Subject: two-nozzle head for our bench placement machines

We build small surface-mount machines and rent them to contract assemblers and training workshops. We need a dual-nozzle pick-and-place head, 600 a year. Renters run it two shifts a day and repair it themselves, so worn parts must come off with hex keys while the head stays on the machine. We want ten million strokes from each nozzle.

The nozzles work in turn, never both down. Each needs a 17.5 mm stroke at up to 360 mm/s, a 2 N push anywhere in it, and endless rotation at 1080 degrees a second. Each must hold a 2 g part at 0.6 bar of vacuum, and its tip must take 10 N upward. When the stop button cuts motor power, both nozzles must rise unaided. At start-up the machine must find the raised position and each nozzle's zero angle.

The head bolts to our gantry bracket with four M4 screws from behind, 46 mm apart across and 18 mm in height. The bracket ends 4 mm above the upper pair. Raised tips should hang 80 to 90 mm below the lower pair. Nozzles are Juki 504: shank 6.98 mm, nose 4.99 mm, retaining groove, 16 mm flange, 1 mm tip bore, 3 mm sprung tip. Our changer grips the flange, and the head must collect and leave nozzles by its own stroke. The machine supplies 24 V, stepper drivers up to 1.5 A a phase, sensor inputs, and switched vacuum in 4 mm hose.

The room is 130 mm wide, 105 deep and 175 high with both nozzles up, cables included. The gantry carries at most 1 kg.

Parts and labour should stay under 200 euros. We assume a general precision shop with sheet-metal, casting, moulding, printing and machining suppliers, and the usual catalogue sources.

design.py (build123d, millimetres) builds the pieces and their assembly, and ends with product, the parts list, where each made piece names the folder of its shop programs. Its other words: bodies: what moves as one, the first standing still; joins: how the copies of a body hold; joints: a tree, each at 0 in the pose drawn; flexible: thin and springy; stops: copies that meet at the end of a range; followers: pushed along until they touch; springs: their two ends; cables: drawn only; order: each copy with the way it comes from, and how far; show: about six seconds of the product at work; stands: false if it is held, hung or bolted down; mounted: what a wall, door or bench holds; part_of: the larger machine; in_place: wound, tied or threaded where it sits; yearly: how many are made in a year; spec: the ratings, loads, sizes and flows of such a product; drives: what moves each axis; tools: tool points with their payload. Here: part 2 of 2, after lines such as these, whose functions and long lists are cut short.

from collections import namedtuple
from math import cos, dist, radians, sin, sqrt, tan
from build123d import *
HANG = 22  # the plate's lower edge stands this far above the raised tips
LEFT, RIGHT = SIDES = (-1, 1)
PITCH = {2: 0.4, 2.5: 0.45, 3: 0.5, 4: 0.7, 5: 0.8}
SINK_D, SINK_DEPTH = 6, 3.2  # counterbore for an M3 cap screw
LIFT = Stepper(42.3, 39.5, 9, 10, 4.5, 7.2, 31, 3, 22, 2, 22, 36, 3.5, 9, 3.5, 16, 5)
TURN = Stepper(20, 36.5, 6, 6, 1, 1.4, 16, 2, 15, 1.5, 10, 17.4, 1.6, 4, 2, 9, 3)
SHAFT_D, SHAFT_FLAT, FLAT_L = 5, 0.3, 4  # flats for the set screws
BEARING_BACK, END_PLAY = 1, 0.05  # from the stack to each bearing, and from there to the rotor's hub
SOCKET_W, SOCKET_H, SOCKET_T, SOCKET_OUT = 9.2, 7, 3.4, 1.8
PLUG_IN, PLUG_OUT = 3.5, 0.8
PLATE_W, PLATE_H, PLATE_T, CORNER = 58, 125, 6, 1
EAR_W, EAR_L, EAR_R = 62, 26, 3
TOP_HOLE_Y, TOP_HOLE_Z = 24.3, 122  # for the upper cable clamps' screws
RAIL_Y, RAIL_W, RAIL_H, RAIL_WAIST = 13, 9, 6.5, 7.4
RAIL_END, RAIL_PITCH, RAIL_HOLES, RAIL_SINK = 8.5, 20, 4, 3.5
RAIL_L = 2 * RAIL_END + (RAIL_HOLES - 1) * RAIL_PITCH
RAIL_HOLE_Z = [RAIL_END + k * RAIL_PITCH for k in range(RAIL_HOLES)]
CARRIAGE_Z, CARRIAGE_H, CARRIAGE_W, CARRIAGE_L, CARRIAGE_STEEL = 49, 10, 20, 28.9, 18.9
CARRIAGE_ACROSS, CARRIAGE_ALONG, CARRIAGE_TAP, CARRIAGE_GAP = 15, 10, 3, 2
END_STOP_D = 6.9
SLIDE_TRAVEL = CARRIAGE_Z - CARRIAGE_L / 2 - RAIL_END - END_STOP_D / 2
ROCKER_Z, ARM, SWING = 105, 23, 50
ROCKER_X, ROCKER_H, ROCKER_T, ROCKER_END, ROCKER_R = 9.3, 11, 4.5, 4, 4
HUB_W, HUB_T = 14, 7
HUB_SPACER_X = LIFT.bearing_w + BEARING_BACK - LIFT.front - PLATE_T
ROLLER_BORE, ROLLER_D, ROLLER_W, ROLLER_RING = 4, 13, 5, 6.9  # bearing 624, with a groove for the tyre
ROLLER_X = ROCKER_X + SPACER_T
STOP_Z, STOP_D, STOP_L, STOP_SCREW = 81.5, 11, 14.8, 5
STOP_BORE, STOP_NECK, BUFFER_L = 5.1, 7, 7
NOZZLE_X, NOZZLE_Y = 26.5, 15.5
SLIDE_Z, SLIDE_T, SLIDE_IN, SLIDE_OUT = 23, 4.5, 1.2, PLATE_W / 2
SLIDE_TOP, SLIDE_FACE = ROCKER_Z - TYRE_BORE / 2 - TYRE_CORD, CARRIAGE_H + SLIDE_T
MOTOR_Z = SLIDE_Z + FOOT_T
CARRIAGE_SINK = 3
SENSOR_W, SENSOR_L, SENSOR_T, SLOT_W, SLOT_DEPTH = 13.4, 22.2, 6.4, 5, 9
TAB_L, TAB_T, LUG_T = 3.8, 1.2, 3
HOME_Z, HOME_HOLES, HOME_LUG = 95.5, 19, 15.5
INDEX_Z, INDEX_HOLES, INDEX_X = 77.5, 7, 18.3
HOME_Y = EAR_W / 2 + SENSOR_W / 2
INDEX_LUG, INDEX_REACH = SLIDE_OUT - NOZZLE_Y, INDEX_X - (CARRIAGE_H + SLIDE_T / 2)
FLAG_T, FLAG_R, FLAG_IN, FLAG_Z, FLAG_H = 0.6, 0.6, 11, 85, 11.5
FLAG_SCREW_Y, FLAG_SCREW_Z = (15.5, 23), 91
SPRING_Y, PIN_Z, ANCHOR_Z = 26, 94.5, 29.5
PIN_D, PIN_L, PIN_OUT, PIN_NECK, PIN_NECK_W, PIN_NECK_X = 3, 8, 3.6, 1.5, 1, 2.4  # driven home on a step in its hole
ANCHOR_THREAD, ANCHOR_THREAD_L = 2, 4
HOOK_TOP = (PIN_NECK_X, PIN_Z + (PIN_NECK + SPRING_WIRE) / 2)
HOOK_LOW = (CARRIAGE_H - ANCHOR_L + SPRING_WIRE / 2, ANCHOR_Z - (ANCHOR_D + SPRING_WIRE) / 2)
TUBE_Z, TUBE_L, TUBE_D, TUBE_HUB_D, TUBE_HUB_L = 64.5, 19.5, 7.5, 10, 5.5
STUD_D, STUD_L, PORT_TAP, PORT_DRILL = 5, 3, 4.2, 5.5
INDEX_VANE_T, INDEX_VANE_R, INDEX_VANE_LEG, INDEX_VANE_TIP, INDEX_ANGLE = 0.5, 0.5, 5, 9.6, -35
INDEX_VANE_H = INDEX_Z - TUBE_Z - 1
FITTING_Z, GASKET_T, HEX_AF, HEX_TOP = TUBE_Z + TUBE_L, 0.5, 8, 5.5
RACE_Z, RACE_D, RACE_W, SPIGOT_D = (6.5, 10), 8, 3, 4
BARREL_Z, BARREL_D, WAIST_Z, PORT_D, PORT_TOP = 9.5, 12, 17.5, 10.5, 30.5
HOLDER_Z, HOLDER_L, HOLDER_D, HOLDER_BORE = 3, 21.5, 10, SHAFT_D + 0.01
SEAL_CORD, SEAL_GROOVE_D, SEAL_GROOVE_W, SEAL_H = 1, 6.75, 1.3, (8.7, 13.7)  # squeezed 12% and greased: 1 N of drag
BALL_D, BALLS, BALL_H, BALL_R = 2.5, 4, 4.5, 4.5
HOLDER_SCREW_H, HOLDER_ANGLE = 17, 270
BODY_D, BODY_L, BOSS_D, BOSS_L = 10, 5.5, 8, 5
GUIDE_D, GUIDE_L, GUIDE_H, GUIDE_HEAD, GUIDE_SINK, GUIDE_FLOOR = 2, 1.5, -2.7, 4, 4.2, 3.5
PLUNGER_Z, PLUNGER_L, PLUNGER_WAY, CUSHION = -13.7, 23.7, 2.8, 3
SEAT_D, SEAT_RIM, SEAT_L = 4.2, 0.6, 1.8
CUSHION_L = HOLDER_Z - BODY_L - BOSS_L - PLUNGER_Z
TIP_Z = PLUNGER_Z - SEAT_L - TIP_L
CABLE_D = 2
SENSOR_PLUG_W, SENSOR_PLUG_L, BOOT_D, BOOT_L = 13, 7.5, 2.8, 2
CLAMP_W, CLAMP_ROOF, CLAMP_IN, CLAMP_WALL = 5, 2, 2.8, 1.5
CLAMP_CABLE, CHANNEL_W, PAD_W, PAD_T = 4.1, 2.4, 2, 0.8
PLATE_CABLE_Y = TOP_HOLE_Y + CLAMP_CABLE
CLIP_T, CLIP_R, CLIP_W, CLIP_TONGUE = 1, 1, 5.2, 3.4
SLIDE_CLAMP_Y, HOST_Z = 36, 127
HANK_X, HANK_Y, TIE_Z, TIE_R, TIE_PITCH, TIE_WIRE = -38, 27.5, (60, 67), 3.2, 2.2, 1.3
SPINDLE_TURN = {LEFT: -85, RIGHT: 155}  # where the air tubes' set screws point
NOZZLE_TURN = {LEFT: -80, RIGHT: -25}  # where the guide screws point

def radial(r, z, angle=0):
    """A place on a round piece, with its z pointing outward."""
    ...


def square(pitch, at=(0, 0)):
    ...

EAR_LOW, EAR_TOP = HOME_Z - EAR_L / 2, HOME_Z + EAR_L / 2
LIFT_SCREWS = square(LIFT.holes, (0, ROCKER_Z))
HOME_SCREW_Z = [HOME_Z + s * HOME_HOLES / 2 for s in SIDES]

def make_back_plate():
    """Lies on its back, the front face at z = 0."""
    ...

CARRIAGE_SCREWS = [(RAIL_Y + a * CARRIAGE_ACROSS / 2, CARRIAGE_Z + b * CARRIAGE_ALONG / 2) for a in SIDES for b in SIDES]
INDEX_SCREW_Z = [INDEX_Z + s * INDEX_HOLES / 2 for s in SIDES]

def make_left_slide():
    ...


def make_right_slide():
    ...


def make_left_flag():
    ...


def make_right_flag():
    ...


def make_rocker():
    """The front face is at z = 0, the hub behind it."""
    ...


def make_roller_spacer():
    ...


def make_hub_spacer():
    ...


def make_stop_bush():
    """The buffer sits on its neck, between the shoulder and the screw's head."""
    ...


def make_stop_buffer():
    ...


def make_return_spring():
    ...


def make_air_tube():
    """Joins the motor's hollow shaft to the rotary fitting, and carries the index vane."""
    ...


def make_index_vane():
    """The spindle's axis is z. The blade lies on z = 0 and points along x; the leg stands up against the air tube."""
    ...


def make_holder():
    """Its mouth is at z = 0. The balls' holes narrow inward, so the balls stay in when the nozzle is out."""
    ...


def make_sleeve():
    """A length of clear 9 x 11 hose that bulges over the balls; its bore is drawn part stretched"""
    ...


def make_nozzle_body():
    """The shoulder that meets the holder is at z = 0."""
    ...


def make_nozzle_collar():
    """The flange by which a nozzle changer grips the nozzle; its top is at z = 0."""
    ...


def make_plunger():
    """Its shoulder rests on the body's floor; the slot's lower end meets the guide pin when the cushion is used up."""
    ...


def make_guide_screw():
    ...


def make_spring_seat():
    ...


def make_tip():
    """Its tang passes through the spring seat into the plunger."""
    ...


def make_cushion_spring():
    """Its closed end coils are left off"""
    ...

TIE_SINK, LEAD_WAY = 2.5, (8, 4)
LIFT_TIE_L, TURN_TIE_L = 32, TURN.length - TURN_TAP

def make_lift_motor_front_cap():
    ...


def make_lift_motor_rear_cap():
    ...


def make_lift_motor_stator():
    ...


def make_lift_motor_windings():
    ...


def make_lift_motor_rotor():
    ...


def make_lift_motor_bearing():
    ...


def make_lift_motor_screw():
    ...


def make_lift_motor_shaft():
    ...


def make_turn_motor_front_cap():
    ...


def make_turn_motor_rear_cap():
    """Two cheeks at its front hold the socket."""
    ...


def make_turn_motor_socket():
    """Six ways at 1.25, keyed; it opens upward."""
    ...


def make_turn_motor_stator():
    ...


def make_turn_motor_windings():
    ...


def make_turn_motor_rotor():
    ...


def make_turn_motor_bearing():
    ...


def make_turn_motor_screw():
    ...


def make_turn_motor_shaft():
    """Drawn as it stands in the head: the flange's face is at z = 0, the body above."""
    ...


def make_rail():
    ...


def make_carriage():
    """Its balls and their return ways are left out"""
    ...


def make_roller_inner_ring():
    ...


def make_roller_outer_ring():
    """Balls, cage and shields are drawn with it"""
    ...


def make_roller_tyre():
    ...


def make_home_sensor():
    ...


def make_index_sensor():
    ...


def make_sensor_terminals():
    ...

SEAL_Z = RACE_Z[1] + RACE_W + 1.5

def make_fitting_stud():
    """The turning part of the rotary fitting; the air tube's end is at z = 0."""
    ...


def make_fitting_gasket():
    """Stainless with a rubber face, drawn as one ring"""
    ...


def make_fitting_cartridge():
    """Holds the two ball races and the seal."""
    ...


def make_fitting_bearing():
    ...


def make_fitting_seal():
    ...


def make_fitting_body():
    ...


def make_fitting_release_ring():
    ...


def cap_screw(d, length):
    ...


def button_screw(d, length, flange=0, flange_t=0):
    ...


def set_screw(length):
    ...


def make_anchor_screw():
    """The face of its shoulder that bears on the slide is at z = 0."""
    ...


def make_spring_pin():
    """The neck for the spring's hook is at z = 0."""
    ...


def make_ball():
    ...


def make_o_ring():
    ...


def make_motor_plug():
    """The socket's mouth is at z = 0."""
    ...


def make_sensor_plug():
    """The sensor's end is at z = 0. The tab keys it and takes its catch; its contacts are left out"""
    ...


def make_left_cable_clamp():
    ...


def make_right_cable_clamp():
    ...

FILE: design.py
def make_plate_cable_clamp():
    """The plate's back face is at y = 0, the screw's axis at x = 0."""
    near, far, floor = CLAMP_CABLE - CHANNEL_W / 2, CLAMP_CABLE + CHANNEL_W / 2, 3 * CABLE_D + PAD_T
    with BuildPart() as clamp:
        with BuildSketch():
            Polygon((-CLAMP_IN, 0), (near, 0), (near, floor), (far, floor), (far, 0), (far + CLAMP_WALL, 0),
                    (far + CLAMP_WALL, floor + CLAMP_ROOF), (-CLAMP_IN, floor + CLAMP_ROOF), align=None)
        extrude(amount=CLAMP_W / 2, both=True)
        with Locations(Plane((0, 0, 0), z_dir=(0, -1, 0))):
            Hole(2.5 / 2, floor + CLAMP_ROOF)
    return clamp.part


def make_clamp_pad():
    """Drawn squeezed; the cables' side is at y = 0."""
    with BuildPart() as pad:
        Box(PAD_W, PAD_T, CLAMP_W, align=(Align.CENTER, Align.MIN, Align.CENTER))
    return pad.part


def make_twist_tie():
    with BuildPart() as tie:
        with BuildLine():
            turns = Helix(TIE_PITCH, 2 * TIE_PITCH, TIE_R)
        with BuildSketch(Plane(turns @ 0, z_dir=turns % 0)):
            Circle(TIE_WIRE / 2)
        sweep(is_frenet=True)
    return tie.part


# ---------------------------------------------------------------- places
def at(x, y, z):
    return [x, y, z + HANG]


def facing(point, way, x_way):
    return Location(Plane(at(*point), x_way, way))


def front(x, y, z):
    """A piece's z points forward, its y upward."""
    return facing((x, y, z), (1, 0, 0), (0, 1, 0))


def back(x, y, z):
    return facing((x, y, z), (-1, 0, 0), (0, -1, 0))


def outward(side, x, y, z):
    return facing((x, side * y, z), (0, side, 0), (1, 0, 0))


def upright(side, z, turn=0):
    """On a nozzle's axis."""
    return Location(at(NOZZLE_X, side * NOZZLE_Y, z), (0, 0, turn))


def hanging(side, z):
    return facing((NOZZLE_X, side * NOZZLE_Y, z), (0, 0, -1), (1, 0, 0))


def home_sensor_place(side):
    return facing((HOME_LUG - PLATE_T / 2, side * HOME_Y, HOME_Z), (1, 0, 0), (0, side, 0))


def index_sensor_place(side):
    return facing((INDEX_X, side * NOZZLE_Y, INDEX_Z), (0, -side, 0), (0, 0, side))


def hook(side, end):
    return (end[0], side * SPRING_Y, end[1])


def spring_place(side):
    return facing(hook(side, HOOK_LOW), Vector(hook(side, HOOK_TOP)) - Vector(hook(side, HOOK_LOW)), (0, 1, 0))


def tube_place(side):
    return upright(side, TUBE_Z, SPINDLE_TURN[side])


def holder_place(side):
    return upright(side, HOLDER_Z, SPINDLE_TURN[side] + HOLDER_ANGLE)


def plate_clamp_place(side):
    return facing((-PLATE_T, side * TOP_HOLE_Y, TOP_HOLE_Z), (0, 0, side), (0, side, 0))


def bearing_depths(m):
    """From the flange to the near face of each of a motor's bearings."""
    return (m.front - BEARING_BACK - m.bearing_w, m.length - m.rear + BEARING_BACK)


SET_SCREW_L, ROCKER_SCREW_L = 2.5, 3
SET_SCREW_R = SHAFT_D / 2 - SHAFT_FLAT + SET_SCREW_L
LIFT_BACK, TURN_TOP = -PLATE_T - LIFT.length, MOTOR_Z + TURN.length
SOCKET_X, SOCKET_TOP = NOZZLE_X + TURN.side / 2 + SOCKET_OUT - SOCKET_T / 2, TURN_TOP - TURN.rear + SOCKET_H

if __name__ == "__main__":
    lift_bearing, lift_tie = make_lift_motor_bearing(), make_lift_motor_screw()
    turn_front, turn_rear, turn_socket = make_turn_motor_front_cap(), make_turn_motor_rear_cap(), make_turn_motor_socket()
    turn_stator, turn_windings, turn_rotor = make_turn_motor_stator(), make_turn_motor_windings(), make_turn_motor_rotor()
    turn_shaft, turn_bearing, turn_tie = make_turn_motor_shaft(), make_turn_motor_bearing(), make_turn_motor_screw()
    rail, carriage, spacer = make_rail(), make_carriage(), make_roller_spacer()
    inner_ring, outer_ring, tyre = make_roller_inner_ring(), make_roller_outer_ring(), make_roller_tyre()
    home_sensor, index_sensor, terminals = make_home_sensor(), make_index_sensor(), make_sensor_terminals()
    spring, spring_pin, anchor_screw = make_return_spring(), make_spring_pin(), make_anchor_screw()
    air_tube, index_vane = make_air_tube(), make_index_vane()
    stud, gasket, cartridge = make_fitting_stud(), make_fitting_gasket(), make_fitting_cartridge()
    race, lip_seal, fitting, release = make_fitting_bearing(), make_fitting_seal(), make_fitting_body(), make_fitting_release_ring()
    holder, sleeve, ball, seal = make_holder(), make_sleeve(), make_ball(), make_o_ring()
    body, collar, guide_screw = make_nozzle_body(), make_nozzle_collar(), make_guide_screw()
    plunger, seat, tip, cushion = make_plunger(), make_spring_seat(), make_tip(), make_cushion_spring()
    plug, sensor_plug = make_motor_plug(), make_sensor_plug()
    tie, plate_clamp, clamp_pad, clamp_screw = make_twist_tie(), make_plate_cable_clamp(), make_clamp_pad(), cap_screw(2.5, 12)
    m2x6, m25x8, m3x4, m3x6, m3x8 = (cap_screw(*size) for size in ((2, 6), (2.5, 8), (3, 4), (3, 6), (3, 8)))
    roller_screw, flag_screw = button_screw(ROLLER_BORE, 10), button_screw(3, 5)
    end_stop, grub = button_screw(3, 12, END_STOP_D, 0.5), set_screw(SET_SCREW_L)

    assembly = Compound(children=[
        front(0, 0, 0) * make_back_plate(),  # Back plate-1
        front(-PLATE_T, 0, ROCKER_Z) * make_lift_motor_front_cap(),  # Lift motor front cap-1
        front(-PLATE_T - LIFT.front, 0, ROCKER_Z) * make_lift_motor_stator(),  # Lift motor stator-1
        front(-PLATE_T - LIFT.front, 0, ROCKER_Z) * make_lift_motor_windings(),  # Lift motor windings-1
        front(-PLATE_T - LIFT.front, 0, ROCKER_Z) * make_lift_motor_rotor(),  # Lift motor rotor-1
        front(-PLATE_T, 0, ROCKER_Z) * make_lift_motor_shaft(),  # Lift motor shaft-1
        back(LIFT_BACK, 0, ROCKER_Z) * make_lift_motor_rear_cap(),  # Lift motor rear cap-1
        *[back(-PLATE_T - d, 0, ROCKER_Z) * lift_bearing for d in bearing_depths(LIFT)],  # Lift motor bearing
        *[back(LIFT_BACK + TIE_SINK, y, z) * lift_tie for y, z in LIFT_SCREWS],  # Lift motor screw
        *[front(-SINK_DEPTH, y, z) * m3x6 for y, z in LIFT_SCREWS],  # Flange screw
        *[front(0, s * RAIL_Y, 0) * rail for s in SIDES],  # Rail
        *[front(0, s * RAIL_Y, CARRIAGE_Z) * carriage for s in SIDES],  # Carriage
        *[front(RAIL_H - RAIL_SINK, s * RAIL_Y, z) * m3x8 for s in SIDES for z in RAIL_HOLE_Z[1:]],  # Rail screw
        *[front(RAIL_H, s * RAIL_Y, RAIL_END) * end_stop for s in SIDES],  # End stop screw
        front(0, 0, STOP_Z) * make_stop_bush(),  # Stop bush-1
        front(STOP_L - BUFFER_L, 0, STOP_Z) * make_stop_buffer(),  # Stop buffer-1
        front(STOP_L, 0, STOP_Z) * button_screw(STOP_SCREW, 20),  # Bush screw-1
        front(HUB_SPACER_X, 0, ROCKER_Z) * make_hub_spacer(),  # Hub spacer-1
        front(ROCKER_X, 0, ROCKER_Z) * make_rocker(),  # Rocker-1
        Location(at(ROCKER_X - HUB_T / 2, 0, ROCKER_Z + SHAFT_D / 2 - SHAFT_FLAT + ROCKER_SCREW_L)) * set_screw(ROCKER_SCREW_L),  # Rocker set screw-1
        *[front(ROCKER_X, s * ARM, ROCKER_Z) * spacer for s in SIDES],  # Roller spacer
        *[front(ROLLER_X, s * ARM, ROCKER_Z) * inner_ring for s in SIDES],  # Roller inner ring
        *[front(ROLLER_X, s * ARM, ROCKER_Z) * outer_ring for s in SIDES],  # Roller outer ring
        *[front(ROLLER_X + ROLLER_W / 2, s * ARM, ROCKER_Z) * tyre for s in SIDES],  # Roller tyre
        *[front(ROLLER_X + ROLLER_W, s * ARM, ROCKER_Z) * roller_screw for s in SIDES],  # Roller screw
        *[home_sensor_place(s) * home_sensor for s in SIDES],  # Home sensor
        *[home_sensor_place(s) * terminals for s in SIDES],  # Home sensor terminals
        *[outward(s, -PLATE_T / 2, EAR_W / 2 + LUG_T, z) * m3x8 for s in SIDES for z in HOME_SCREW_Z],  # Home sensor screw
        *[front(PIN_NECK_X, s * SPRING_Y, PIN_Z) * spring_pin for s in SIDES],  # Spring pin
        *[spring_place(s) * spring for s in SIDES],  # Return spring
        front(CARRIAGE_H, 0, 0) * make_left_slide(),  # Left slide-1
        front(CARRIAGE_H, 0, 0) * make_right_slide(),  # Right slide-1
        front(SLIDE_FACE, 0, 0) * make_left_flag(),  # Left flag-1
        front(SLIDE_FACE, 0, 0) * make_right_flag(),  # Right flag-1
        *[front(SLIDE_FACE - CARRIAGE_SINK, s * y, z) * m3x4 for s in SIDES for y, z in CARRIAGE_SCREWS],  # Carriage screw
        *[front(SLIDE_FACE + FLAG_T, s * y, FLAG_SCREW_Z) * flag_screw for s in SIDES for y in FLAG_SCREW_Y],  # Flag screw
        *[back(CARRIAGE_H, s * SPRING_Y, ANCHOR_Z) * anchor_screw for s in SIDES],  # Anchor screw
        *[index_sensor_place(s) * index_sensor for s in SIDES],  # Index sensor
        *[index_sensor_place(s) * terminals for s in SIDES],  # Index sensor terminals
        *[outward(s, INDEX_X - INDEX_REACH, SLIDE_OUT + LUG_T + CLIP_T, z) * m25x8 for s in SIDES for z in INDEX_SCREW_Z],  # Index sensor screw
        *[hanging(s, MOTOR_Z) * turn_front for s in SIDES],  # Turn motor front cap
        *[hanging(s, MOTOR_Z + TURN.front) * turn_stator for s in SIDES],  # Turn motor stator
        *[hanging(s, MOTOR_Z + TURN.front) * turn_windings for s in SIDES],  # Turn motor windings
        *[hanging(s, MOTOR_Z + TURN.front) * turn_rotor for s in SIDES],  # Turn motor rotor
        *[upright(s, MOTOR_Z, SPINDLE_TURN[s]) * turn_shaft for s in SIDES],  # Turn motor shaft
        *[upright(s, TURN_TOP) * turn_rear for s in SIDES],  # Turn motor rear cap
        *[Location(at(SOCKET_X, s * NOZZLE_Y, SOCKET_TOP - SOCKET_H)) * turn_socket for s in SIDES],  # Turn motor socket
        *[Location(at(SOCKET_X, s * NOZZLE_Y, SOCKET_TOP)) * plug for s in SIDES],  # Motor plug
        *[upright(s, MOTOR_Z + d) * turn_bearing for s in SIDES for d in bearing_depths(TURN)],  # Turn motor bearing
        *[upright(s, TURN_TOP) * Pos(*p) * turn_tie for s in SIDES for p in square(TURN.holes)],  # Turn motor screw
        *[hanging(s, SLIDE_Z) * Pos(*p) * m2x6 for s in SIDES for p in square(TURN.holes)],  # Foot screw
        *[tube_place(s) * air_tube for s in SIDES],  # Air tube
        *[tube_place(s) * radial(SET_SCREW_R, TUBE_HUB_L / 2) * grub for s in SIDES],  # Tube set screw
        *[upright(s, TUBE_Z + INDEX_VANE_H, SPINDLE_TURN[s] + INDEX_ANGLE) * index_vane for s in SIDES],  # Index vane
        *[upright(s, FITTING_Z) * stud for s in SIDES],  # Fitting stud
        *[upright(s, FITTING_Z) * gasket for s in SIDES],  # Fitting gasket
        *[upright(s, FITTING_Z) * cartridge for s in SIDES],  # Fitting cartridge
        *[upright(s, FITTING_Z + z) * race for s in SIDES for z in RACE_Z],  # Fitting bearing
        *[upright(s, FITTING_Z + SEAL_Z) * lip_seal for s in SIDES],  # Fitting seal
        *[upright(s, FITTING_Z) * fitting for s in SIDES],  # Fitting body
        *[upright(s, FITTING_Z) * release for s in SIDES],  # Fitting release ring
        *[holder_place(s) * holder for s in SIDES],  # Holder
        *[holder_place(s) * radial(SET_SCREW_R, HOLDER_SCREW_H) * grub for s in SIDES],  # Holder set screw
        *[upright(s, HOLDER_Z + h) * seal for s in SIDES for h in SEAL_H],  # O-ring
        *[holder_place(s) * radial(BALL_R, BALL_H, k * 360 / BALLS) * ball for s in SIDES for k in range(BALLS)],  # Ball
        *[holder_place(s) * sleeve for s in SIDES],  # Sleeve
        *[upright(s, HOLDER_Z, NOZZLE_TURN[s]) * body for s in SIDES],  # Nozzle body
        *[upright(s, HOLDER_Z - BODY_L) * collar for s in SIDES],  # Nozzle collar
        *[upright(s, HOLDER_Z, NOZZLE_TURN[s]) * radial(GUIDE_FLOOR, GUIDE_H) * guide_screw for s in SIDES],  # Guide screw
        *[upright(s, PLUNGER_Z, NOZZLE_TURN[s]) * plunger for s in SIDES],  # Plunger
        *[upright(s, PLUNGER_Z) * cushion for s in SIDES],  # Cushion spring
        *[upright(s, PLUNGER_Z) * seat for s in SIDES],  # Spring seat
        *[upright(s, PLUNGER_Z - SEAT_L) * tip for s in SIDES],  # Tip
        *[place(s) * Pos(0, 0, -SENSOR_L) * sensor_plug for s in SIDES for place in (home_sensor_place, index_sensor_place)],  # Sensor plug
        front(INDEX_X - INDEX_REACH - CLIP_W / 2, 0, 0) * make_left_cable_clamp(),  # Left cable clamp-1
        front(INDEX_X - INDEX_REACH - CLIP_W / 2, 0, 0) * make_right_cable_clamp(),  # Right cable clamp-1
        *[plate_clamp_place(s) * plate_clamp for s in SIDES],  # Plate cable clamp
        *[plate_clamp_place(s) * Pos(CLAMP_CABLE, 3 * CABLE_D, 0) * clamp_pad for s in SIDES],  # Clamp pad
        *[front(0, s * TOP_HOLE_Y, TOP_HOLE_Z) * clamp_screw for s in SIDES],  # Plate clamp screw
        *[Location(at(HANK_X, HANK_Y, z)) * tie for z in TIE_Z],  # Twist tie
    ])


# ---------------------------------------------------------------- the product
HAND = {LEFT: "left", RIGHT: "right"}


def copies(side, name, each=1):
    """The copies of a piece on one side, which has each of them."""
    first = 1 if side == LEFT else 1 + each
    return [f"{name}-{first + k}" for k in range(each)]


def one(side, name):
    return f"{HAND[side].title()} {name}-1" if name in ("slide", "flag", "cable clamp") else copies(side, name)[0]


def several(side, *names):
    return [one(side, name) for name in names]


def made(name, material, finish):
    return {name: {"folder": name.lower().replace(" ", "_"), "material": material, "finish": finish}}


def unit(bought, parts):
    return {name: {"bought": bought, "material": material, "finish": finish, "grams": grams, **(more[0] if more else {})}
            for name, (material, finish, grams, *more) in parts.items()}


def tapped(d, places, top, depth):
    return {"threads": [{"male": False, "d": d, "pitch": PITCH[d], "from": [*p, top], "to": [*p, top - depth]} for p in places]}


def threaded(d, length):
    return {"threads": [{"male": True, "d": d, "pitch": PITCH[d], "from": [0, 0, 0], "to": [0, 0, -length]}]}


def way(angle):
    return [cos(radians(angle)), sin(radians(angle)), 0]


def put(names, source, travel, **more):
    return {"put": [names] if isinstance(names, str) else names, "from": source, "travel": travel, **more}


def lift_motor_fixed():
    return [f"Lift motor {name}-1" for name in ("front cap", "stator", "windings", "rear cap")] + copies(LEFT, "Lift motor bearing", 2) + copies(LEFT, "Lift motor screw", 4)


def turn_motor_fixed(s):
    return (several(s, *(f"Turn motor {name}" for name in ("front cap", "stator", "windings", "rear cap", "socket")))
            + copies(s, "Turn motor bearing", 2) + copies(s, "Turn motor screw", 4))


def swivel(s):
    return several(s, "Fitting cartridge", "Fitting seal", "Fitting body", "Fitting release ring") + copies(s, "Fitting bearing", 2)


def nozzle(s):
    return several(s, "Nozzle body", "Nozzle collar", "Guide screw", "Cushion spring", "Plunger", "Spring seat", "Tip")


def sensor_plugs(s):
    """The home sensor's, then the index sensor's."""
    return copies(s, "Sensor plug", 2)


def bodies(s):
    return {
        f"{HAND[s]} roller": several(s, "Roller outer ring", "Roller tyre"),
        f"{HAND[s]} slide": several(s, "slide", "flag", "Carriage", "Anchor screw", "Index sensor", "Index sensor terminals", "Motor plug", "cable clamp")
        + sensor_plugs(s)[1:] + turn_motor_fixed(s)
        + copies(s, "Carriage screw", 4) + copies(s, "Flag screw", 2) + copies(s, "Index sensor screw", 2) + copies(s, "Foot screw", 4),
        f"{HAND[s]} spindle": several(s, "Turn motor shaft", "Turn motor rotor", "Air tube", "Tube set screw", "Index vane", "Fitting stud", "Fitting gasket", "Holder",
                                      "Holder set screw", "Sleeve", "Nozzle body", "Nozzle collar", "Guide screw", "Cushion spring")
        + copies(s, "O-ring", 2) + copies(s, "Ball", BALLS),
        f"{HAND[s]} swivel": swivel(s),
        f"{HAND[s]} tip": several(s, "Plunger", "Spring seat", "Tip")}


def joints(s):
    hand, axis = HAND[s], at(NOZZLE_X, s * NOZZLE_Y, MOTOR_Z)
    return [
        {"name": f"{hand} roller", "type": "hinge", "on": "rocker", "moves": f"{hand} roller", "at": at(ROLLER_X + ROLLER_W / 2, s * ARM, ROCKER_Z), "axis": [1, 0, 0]},
        # the range runs to the stop screw; the rocker's swing uses 17.6 of it
        {"name": f"{hand} lift", "type": "slide", "on": "frame", "moves": f"{hand} slide", "at": at(CARRIAGE_H, s * RAIL_Y, CARRIAGE_Z), "axis": [0, 0, 1], "range": [-SLIDE_TRAVEL, 0]},
        {"name": f"{hand} turn", "type": "hinge", "on": f"{hand} slide", "moves": f"{hand} spindle", "at": axis, "axis": [0, 0, 1]},
        # the host's hose keeps the fitting's body from turning
        {"name": f"{hand} swivel", "type": "hinge", "on": f"{hand} spindle", "moves": f"{hand} swivel", "at": at(NOZZLE_X, s * NOZZLE_Y, FITTING_Z + BARREL_Z), "axis": [0, 0, 1]},
        {"name": f"{hand} cushion", "type": "slide", "on": f"{hand} spindle", "moves": f"{hand} tip", "at": at(NOZZLE_X, s * NOZZLE_Y, 0), "axis": [0, 0, 1], "range": [0, CUSHION]}]


def stops(s):
    return [{"joint": f"{HAND[s]} lift", "at": 0, "between": [one(s, "slide"), "Stop buffer-1"]},
            {"joint": f"{HAND[s]} lift", "at": -SLIDE_TRAVEL, "between": several(s, "Carriage", "End stop screw")},
            {"joint": f"{HAND[s]} cushion", "at": 0, "between": several(s, "Plunger", "Nozzle body")},
            {"joint": f"{HAND[s]} cushion", "at": CUSHION, "between": several(s, "Plunger", "Guide screw")}]


def springs(s):
    return [{"copy": one(s, "Return spring"), "from": [f"{HAND[s]} slide", at(*hook(s, HOOK_LOW))], "to": ["frame", at(*hook(s, HOOK_TOP))]},
            {"copy": one(s, "Cushion spring"), "from": [f"{HAND[s]} tip", at(NOZZLE_X, s * NOZZLE_Y, PLUNGER_Z)],
             "to": [f"{HAND[s]} spindle", at(NOZZLE_X, s * NOZZLE_Y, PLUNGER_Z + CUSHION_L)]}]


def joins(s):
    """The set screws and all screws of the rocker, the slides and the cable clamps go in with removable threadlocker"""
    return [[one(s, "Spring pin"), "Back plate-1", "press"],  # drawn smooth; its three raised grooves grip a drilled hole
            [*several(s, "Sleeve", "Holder"), "press"],  # stretched on by hand
            # the nozzle clicks in behind the balls; they and the seal grip it with 6 N mm, and it needs 3 at the motor's full torque
            *[[one(s, "Nozzle body"), ball, "snap"] for ball in copies(s, "Ball", BALLS)],
            [*several(s, "Motor plug", "Turn motor socket"), "snap"],
            [*several(s, "Air tube", "Turn motor shaft"), "glue"],  # removable sealant; the set screw carries the torque
            [*several(s, "Index vane", "Air tube"), "glue"],  # toughened epoxy
            *[[plug, sensor, "snap"] for plug, sensor in zip(sensor_plugs(s), several(s, "Home sensor", "Index sensor"))],
            [*several(s, "Clamp pad", "Plate cable clamp"), "glue"]]  # self-adhesive


FRONT, BEHIND, ABOVE, BELOW = [1, 0, 0], [-1, 0, 0], [0, 0, 1], [0, 0, -1]


def guide_steps(s):
    low, middle, top = copies(s, "Rail screw", RAIL_HOLES - 1)
    return [put(several(s, "Rail", "Carriage"), FRONT, 20), put([low, top], FRONT, 20),
            put(middle, FRONT, 20, aside={one(s, "Carriage"): [0, 0, -RAIL_PITCH]}), put(one(s, "End stop screw"), FRONT, 20),
            # the anchor screw goes through the spring's closed lower loop before it goes into the slide
            {"group": f"{HAND[s]} anchor", "steps": [{"put": [one(s, "Return spring")]}, put(one(s, "Anchor screw"), BEHIND, 15)]},
            {"group": f"{HAND[s]} bracket", "steps": [{"put": [one(s, "slide")]}, put(f"@{HAND[s]} anchor", BEHIND, 10)]},
            put(f"@{HAND[s]} bracket", FRONT, 30), put(copies(s, "Carriage screw", 4), FRONT, 30)]


def sensor_steps(s):
    side = [0, s, 0]
    return [put(several(s, "Home sensor", "Home sensor terminals"), side, 20), put(copies(s, "Home sensor screw", 2), side, 25),
            put(one(s, "flag"), FRONT, 30), put(copies(s, "Flag screw", 2), FRONT, 30)]


def spindle_steps(s):
    hand, turn = HAND[s], SPINDLE_TURN[s]
    balls = [(name, way(turn + HOLDER_ANGLE + k * 360 / BALLS)) for k, name in enumerate(copies(s, "Ball", BALLS))]
    return [
        {"group": f"{hand} air tube", "steps": [{"put": [one(s, "Air tube")]}, put(one(s, "Index vane"), way(turn + INDEX_ANGLE), 10)]},
        {"group": f"{hand} motor", "steps": [
            {"put": turn_motor_fixed(s) + several(s, "Turn motor shaft", "Turn motor rotor")},
            put(f"@{hand} air tube", ABOVE, 15), put(one(s, "Tube set screw"), way(turn), 15),
            put(swivel(s) + several(s, "Fitting stud", "Fitting gasket"), ABOVE, 10)]},
        {"put": [f"@{hand} motor"], "path": [[0, 0, 17], [40, 0, 0]]},
        put(copies(s, "Foot screw", 4), BELOW, 30),
        put(several(s, "Index sensor", "Index sensor terminals"), [0, s, 0], 30), put(one(s, "cable clamp"), [0, s, 0], 25), put(copies(s, "Index sensor screw", 2), [0, s, 0], 25),
        {"group": f"{hand} holder", "steps": [
            {"put": [one(s, "Holder")]}, put(copies(s, "O-ring", 2)[0], BELOW, 12), put(copies(s, "O-ring", 2)[1], ABOVE, 12),
            *[put(name, out, 6) for name, out in balls], put(one(s, "Sleeve"), BELOW, 15)]},
        put(f"@{hand} holder", BELOW, 30), put(one(s, "Holder set screw"), way(turn + HOLDER_ANGLE), 5),
        put(nozzle(s), BELOW, 15, aside={name: [0.4 * v for v in out] for name, out in balls})]


def cable_steps(s):
    home, index = sensor_plugs(s)
    return [put(one(s, "Motor plug"), ABOVE, 8), put(home, BEHIND, 10), put(index, [0, s, 0], 10),
            {"group": f"{HAND[s]} clamp", "steps": [{"put": [one(s, "Plate cable clamp")]}, put(one(s, "Clamp pad"), FRONT, 10)]},
            put(f"@{HAND[s]} clamp", BEHIND, 15), put(one(s, "Plate clamp screw"), FRONT, 20)]


def both(items):
    return [item for s in SIDES for item in items(s)]


LEAD_D = 1.3
LEADS = {"red": (-1, -1), "green": (-1, 1), "blue": (1, -1), "black": (1, 1)}
LEAD_PATH = [(-37.5, 0, 123), (-37.5, 0, 127), (-39, 5, 133), (-43, 17, 132), (-49, 26, 120), (-53, 28, 104), (-52, 28, 91), (-45, 27, 80),
             (HANK_X - 0.5, HANK_Y - 1.4, 70), (HANK_X, HANK_Y - 1.4, 60), (-36.5, 26, 45), (-36, 26, 28), (-32, 26, 16), (-24, 27, 10), (-17, 28, 15),
             (-23, 29, 20), (-33, 29, 22), (-36, 29, 32), (-36.5, 29, 46), (HANK_X, HANK_Y + 1.4, 60), (HANK_X, HANK_Y + 1.4, 70), (-38.5, 29, 84), (-38, 29, 98)]


def on(link, points):
    return [[link, at(*p)] for p in points]


def cable(d, colour, through):
    return {"d": d, "finish": f"{colour} plastic", "through": through}


def lift_lead(colour):
    """Leaves the top of the rear cap, and hangs behind the plate in a tied hank."""
    a, b = (0.52 * LEAD_D * v for v in LEADS[colour])
    return cable(LEAD_D, colour, on("frame", [(x + a, y + b, z + a / 2) for x, y, z in LEAD_PATH]))


def to_host(s, lane):
    """Up through the clamp at the plate's top corner."""
    return [(-PLATE_T - (lane + 0.5) * CABLE_D, s * PLATE_CABLE_Y, z) for z in (TOP_HOLE_Z - 3, TOP_HOLE_Z + 2, HOST_Z)]


def free_loop(s, lane):
    """Hangs beside the plate at the height of half the stroke, so it is as long with the slide up as down, and rises behind the plate."""
    out = 1.1 * lane * CABLE_D
    loop = [(-9, 39, 61), (-16, 36, 66), (-16, 33, 80), (-11, 29, 96), (-8, PLATE_CABLE_Y, 110)]
    return on("frame", [(x - out, s * (y + out * (z < EAR_LOW)), z) for x, y, z in loop] + to_host(s, lane))


def kit_cables(s):
    # a motor cable is four cores in a sleeve, drawn as one; all cables end where the host's cable chain takes them
    link, boot, under = f"{HAND[s]} slide", SENSOR_L + SENSOR_PLUG_L + BOOT_L, INDEX_Z - (SENSOR_W + CABLE_D) / 2
    home_x, index_y = HOME_LUG - PLATE_T / 2 - boot, NOZZLE_Y + boot
    motor = [(SOCKET_X, s * NOZZLE_Y, SOCKET_TOP + PLUG_OUT), (35, s * 19, 69.5), (31, s * 23.5, 71), (25.5, s * 27.5, 70),
             (20.5, s * 31.5, under), (INDEX_X, s * SLIDE_CLAMP_Y, under), (15.5, s * 42, under), (9, s * 45, under)]
    index = [(INDEX_X, s * index_y, INDEX_Z), (16, s * (index_y + 7), 76.5), (8, s * (index_y + 10), 73.5), (0, s * (index_y + 5), under)]
    home = [(home_x, s * HOME_Y, HOME_Z), (home_x - 7, s * 37, 100), (home_x - 7, s * 34, 109), (-14, s * 29, 114)]
    return [cable(CABLE_D, "black", on(link, motor) + free_loop(s, 0)), cable(CABLE_D, "black", on(link, index) + free_loop(s, 1)),
            cable(CABLE_D, "black", on("frame", home + to_host(s, 2)))]


ALUMINIUM, ANODISED, BLACK = "aluminium 6061-T6", "#161618 anodised", "blackened steel"

product = {
    "name": "Dual-nozzle pick-and-place head",
    "yearly": 600,
    "pieces": {
        **made("Back plate", ALUMINIUM, ANODISED),
        **made("Left slide", ALUMINIUM, ANODISED),
        **made("Right slide", ALUMINIUM, ANODISED),
        **made("Rocker", ALUMINIUM, ANODISED),
        **made("Stop bush", ALUMINIUM, ANODISED),
        **made("Hub spacer", ALUMINIUM, "aluminium"),
        **made("Left cable clamp", "stainless steel 304", "stainless steel"),
        **made("Right cable clamp", "stainless steel 304", "stainless steel"),
        **made("Plate cable clamp", ALUMINIUM, ANODISED),
        **made("Roller spacer", "stainless steel 304", "stainless steel"),
        **made("Left flag", "stainless steel 304", "stainless steel"),
        **made("Right flag", "stainless steel 304", "stainless steel"),
        **made("Return spring", "spring steel", "bright steel"),
        **made("Air tube", "brass C360", "brass"),
        **made("Index vane", "stainless steel 304", "stainless steel"),
        **made("Holder", "free-cutting steel 11SMnPb30", BLACK),
        **unit("placement nozzle Juki 504, ceramic tip 1.5 with bore 1, cushion 3 mm at 1 to 2 N", {
            "Nozzle body": ("stainless steel 420", "stainless steel", 5.3),
            "Nozzle collar": ("acetal (POM)", "#3fa535 plastic", 0.8),
            "Guide screw": ("stainless steel 420", "stainless steel", 0.2),
            "Plunger": ("stainless steel 420", "stainless steel", 0.6),
            "Cushion spring": ("stainless steel 304", "stainless steel", 0.05),
            "Spring seat": ("acetal (POM)", "#3fa535 plastic", 0.02),
            "Tip": ("zirconia ceramic", "black ceramic", 0.16)}),
        **unit("NEMA 17 stepper motor 42 x 40, 1.2 A, 0.44 N m, shaft 5 x 20 with a flat", {
            "Lift motor front cap": ("die-cast aluminium", "black paint", 28, tapped(LIFT.screw, square(LIFT.holes), 0, LIFT.front)),
            "Lift motor rear cap": ("die-cast aluminium", "black paint", 29),
            "Lift motor stator": ("laminated steel", "#232323 paint", 125),
            "Lift motor windings": ("copper", "copper", 48),
            "Lift motor rotor": ("laminated steel", "steel", 52),
            "Lift motor shaft": ("stainless steel 303", "ground steel", 8),
            "Lift motor bearing": ("bearing steel", "ground steel", 5),
            "Lift motor screw": ("steel", "zinc steel", 2, threaded(LIFT.screw, LIFT_TIE_L))}),
        **unit("NEMA 8 hollow-shaft stepper motor 20 x 36, 0.6 A, 0.018 N m, shaft 5 with bore 2.5 and two flats", {
            "Turn motor front cap": ("die-cast aluminium", "black paint", 5, tapped(TURN.screw, square(TURN.holes), 0, TURN.front)),
            "Turn motor rear cap": ("die-cast aluminium", "black paint", 4.5),
            "Turn motor stator": ("laminated steel", "#232323 paint", 37),
            "Turn motor windings": ("copper", "copper", 11),
            "Turn motor rotor": ("laminated steel", "steel", 10),
            "Turn motor shaft": ("stainless steel 303", "ground steel", 6.5),
            "Turn motor bearing": ("bearing steel", "ground steel", 0.7),
            "Turn motor screw": ("steel", "zinc steel", 0.8, threaded(TURN.screw, TURN_TIE_L)),
            "Turn motor socket": ("PA66", "#ece6cc plastic", 0.3)}),
        **unit(f"profile rail and carriage miniature 9, standard, {RAIL_L:g} long, 1.86 kN", {
            "Rail": ("bearing steel", "ground steel", 29),
            "Carriage": ("bearing steel", "ground steel", 16, tapped(3, [(y - RAIL_Y, z - CARRIAGE_Z) for y, z in CARRIAGE_SCREWS], CARRIAGE_H, CARRIAGE_TAP))}),
        **unit("slotted optical sensor EE-SX672, 5 to 24 V, 35 mA", {
            "Home sensor": ("PBT", "black plastic", 2.2), "Home sensor terminals": ("brass", "tin", 0.12)}),
        **unit("slotted optical sensor EE-SX674, 5 to 24 V, 35 mA", {
            "Index sensor": ("PBT", "black plastic", 2.8), "Index sensor terminals": ("brass", "tin", 0.12)}),
        **unit("rotary push-in fitting KSH04-M5, 4 mm tube, vacuum to 10 bar, 500 rpm", {
            "Fitting stud": ("brass", "nickel", 3, threaded(STUD_D, STUD_L)),
            "Fitting gasket": ("stainless steel 304", "stainless steel", 0.1),
            "Fitting cartridge": ("brass", "nickel", 3),
            "Fitting bearing": ("bearing steel", "ground steel", 0.6),
            "Fitting seal": ("rubber NBR", "black rubber", 0.05),
            "Fitting body": ("PBT", "#eeeee6 plastic", 1.8),
            "Fitting release ring": ("acetal (POM)", "#2424c0 plastic", 0.3)}),
        **unit("U-groove ball bearing 4 x 13 x 5, shielded", {
            "Roller inner ring": ("bearing steel", "ground steel", 0.9), "Roller outer ring": ("bearing steel", "ground steel", 2.1)}),
        "Roller tyre": {"bought": "ORING 11x2", "material": "rubber NBR", "finish": "black rubber"},  # 90 Shore A
        "Stop buffer": {"bought": "rubber hose 7 x 11, 70 Shore A, 7 long", "material": "rubber NBR", "finish": "black rubber", "grams": 0.5},
        "Sleeve": {"bought": "clear silicone hose 9 x 11, 40 Shore A, 10.5 long", "material": "silicone", "finish": "#8f9cc0 clear", "grams": 0.4},
        "Motor plug": {"bought": "keyed crimp plug, 6 ways at 1.25 mm, 1 A", "material": "PA66", "finish": "#ece6cc plastic", "grams": 0.12},
        "Twist tie": {"bought": "plastic-covered twist tie 1.3 x 40", "material": "PVC", "finish": "black plastic", "grams": 0.12, "flexible": True},
        "Sensor plug": {"bought": "keyed push-on plug with catch for EE-SX67, 4 ways at 2.54 mm, 1 A", "material": "PC", "finish": "clear", "grams": 0.6},
        "Clamp pad": {"bought": "self-adhesive rubber strip 2 x 1, 5 long", "material": "rubber NBR", "finish": "black rubber", "grams": 0.01},
        "Ball": {"bought": "BALL 2.5"},
        "O-ring": {"bought": "ORING 5x1", "material": "rubber NBR"},  # 50 Shore A
        "Spring pin": {"bought": "grooved pin with neck DIN 1469 3 x 8", "material": "steel", "finish": "zinc steel", "grams": 0.4},
        "Anchor screw": {"bought": "shoulder screw 3 x 5, M2, 12.9", "material": "steel", "finish": BLACK, "grams": 0.6, **threaded(ANCHOR_THREAD, ANCHOR_THREAD_L)},
        "End stop screw": {"bought": "flanged button head screw ISO 7380-2 M3 x 12", "material": "steel", "finish": BLACK, "grams": 0.9, **threaded(3, 12)},
        "Home sensor screw": {"bought": "ISO4762 M3x8", "finish": "stainless steel"},
        **{name: {"bought": size, "finish": BLACK} for name, size in {
            "Flange screw": "ISO4762 M3x6", "Rail screw": "ISO4762 M3x8", "Bush screw": "ISO7380 M5x20", "Carriage screw": "ISO4762 M3x4",
            "Flag screw": "ISO7380 M3x5", "Index sensor screw": "ISO4762 M2.5x8", "Foot screw": "ISO4762 M2x6", "Roller screw": "ISO7380 M4x10",
            "Rocker set screw": "ISO4026 M3x3", "Tube set screw": "ISO4026 M3x2.5", "Holder set screw": "ISO4026 M3x2.5",
            "Plate clamp screw": "ISO4762 M2.5x12"}.items()}},
    "bodies": {
        "frame": ["Back plate-1"],
        "rocker": ["Rocker-1", "Rocker set screw-1", "Hub spacer-1", "Lift motor shaft-1", "Lift motor rotor-1", *both(lambda s: several(s, "Roller spacer", "Roller inner ring", "Roller screw"))],
        **bodies(LEFT), **bodies(RIGHT)},
    "joins": both(joins),
    "joints": [{"name": "rocker", "type": "hinge", "on": "frame", "moves": "rocker", "at": at(0, 0, ROCKER_Z), "axis": [1, 0, 0], "range": [-SWING, SWING]}, *both(joints)],
    "followers": [{"joint": f"{HAND[s]} lift", "between": several(s, "slide", "Roller tyre"), "toward": 1} for s in SIDES],
    "stops": both(stops),
    "springs": both(springs),
    # The drivers, valves and ejectors are boxes of their own on the host machine.
    # 24 V, 3 A motor rail, through the host's stop button; when it is cut, the springs raise both slides:
    #   lift motor: driver 1 at 1.2 A, by its own leads (black and green coil A, red and blue coil B, 0.2 mm2)
    #   left and right turn motor: drivers 2 and 3 at 0.6 A, each by a kit cable and a keyed plug (0.08 mm2, 1 A)
    # 24 V, 0.2 A sensor rail, 35 mA each, by a kit cable and a keyed plug with plus, mode, open-collector output and minus:
    #   home sensors: inputs 1 and 2; each switches with its slide 4 down, at 10 degrees, and the rocker's zero lies midway between the two
    #   index sensors: inputs 3 and 4, nozzle at zero
    "cables": [*map(lift_lead, LEADS), *both(kit_cables)],
    "drives": [  # rated at half of the holding torque
        {"joint": "rocker", "by": ["Lift motor stator-1", "Lift motor rotor-1"], "rated": 0.22, "peak": 0.44, "speed": 900},
        *[{"joint": f"{HAND[s]} turn", "by": several(s, "Turn motor stator", "Turn motor rotor"), "rated": 0.009, "peak": 0.018, "speed": 1080} for s in SIDES]],
    "tools": [{"on": one(s, "Tip"), "at": at(NOZZLE_X, s * NOZZLE_Y, TIP_Z), "payload_kg": 0.002} for s in SIDES],
    "order": [
        {"put": ["Back plate-1"]}, put(copies(LEFT, "Spring pin", 2), FRONT, 12),
        put(lift_motor_fixed() + ["Lift motor shaft-1", "Lift motor rotor-1"], BEHIND, 25), put(copies(LEFT, "Flange screw", 4), FRONT, 20),
        *both(guide_steps),
        {"group": "stop", "steps": [{"put": ["Stop bush-1"]}, put("Stop buffer-1", FRONT, 10)]}, put("@stop", FRONT, 30), put("Bush screw-1", FRONT, 30),
        {"group": "rocker", "steps": [{"put": ["Rocker-1"]}, *both(lambda s: [
            put(one(s, "Roller spacer"), FRONT, 10), put(several(s, "Roller inner ring", "Roller outer ring"), FRONT, 10),
            put(one(s, "Roller screw"), FRONT, 15), put(one(s, "Roller tyre"), FRONT, 10)])]},
        put("Hub spacer-1", FRONT, 30), put("@rocker", FRONT, 30), put("Rocker set screw-1", ABOVE, 20),
        *both(sensor_steps), *both(spindle_steps), *both(cable_steps), {"put": copies(LEFT, "Twist tie", 2), "in_place": "tied"}],
    "show": [
        {"move": {"rocker": SWING}, "seconds": 0.7}, {"move": {"rocker": -SWING}, "seconds": 1.2}, {"move": {"rocker": 0}, "seconds": 0.6},
        {"move": {"left turn": 180, "left swivel": -180, "right turn": -180, "right swivel": 180}, "seconds": 1},
        {"move": {"rocker": SWING}, "seconds": 0.6}, {"move": {"rocker": -SWING}, "seconds": 1.2},
        {"move": {"rocker": 0, "left turn": 0, "left swivel": 0, "right turn": 0, "right swivel": 0}, "seconds": 0.8}],
    "stands": False, "mounted": ["Back plate-1"], "part_of": "surface-mount placement machine",
    "spec": {"grams": 860, "size": [85, 87, 145], "volts": 24,  # mass and size are estimates
             "mates": [["Back plate-1", "M4"]],  # the gantry's four screws, at 46 x 18
             "work": [{"drive": "rocker", "by": "motor", "out": f"{HAND[s]} lift", "travel": 17.5, "newtons": 2, "rated": 220} for s in SIDES],
             "loads": [{"on": one(s, "Tip"), "newtons": 10, "way": ABOVE} for s in SIDES],  # the most that the turn motors' bearings take
             # the pressure is a vacuum of 0.6 bar
             "flows": [{"of": "air", "bar": 0.6, "in": at(NOZZLE_X, s * NOZZLE_Y, TIP_Z + 0.5), "out": at(NOZZLE_X, s * NOZZLE_Y, FITTING_Z + PORT_TOP), "bore": 0.9} for s in SIDES]},
}
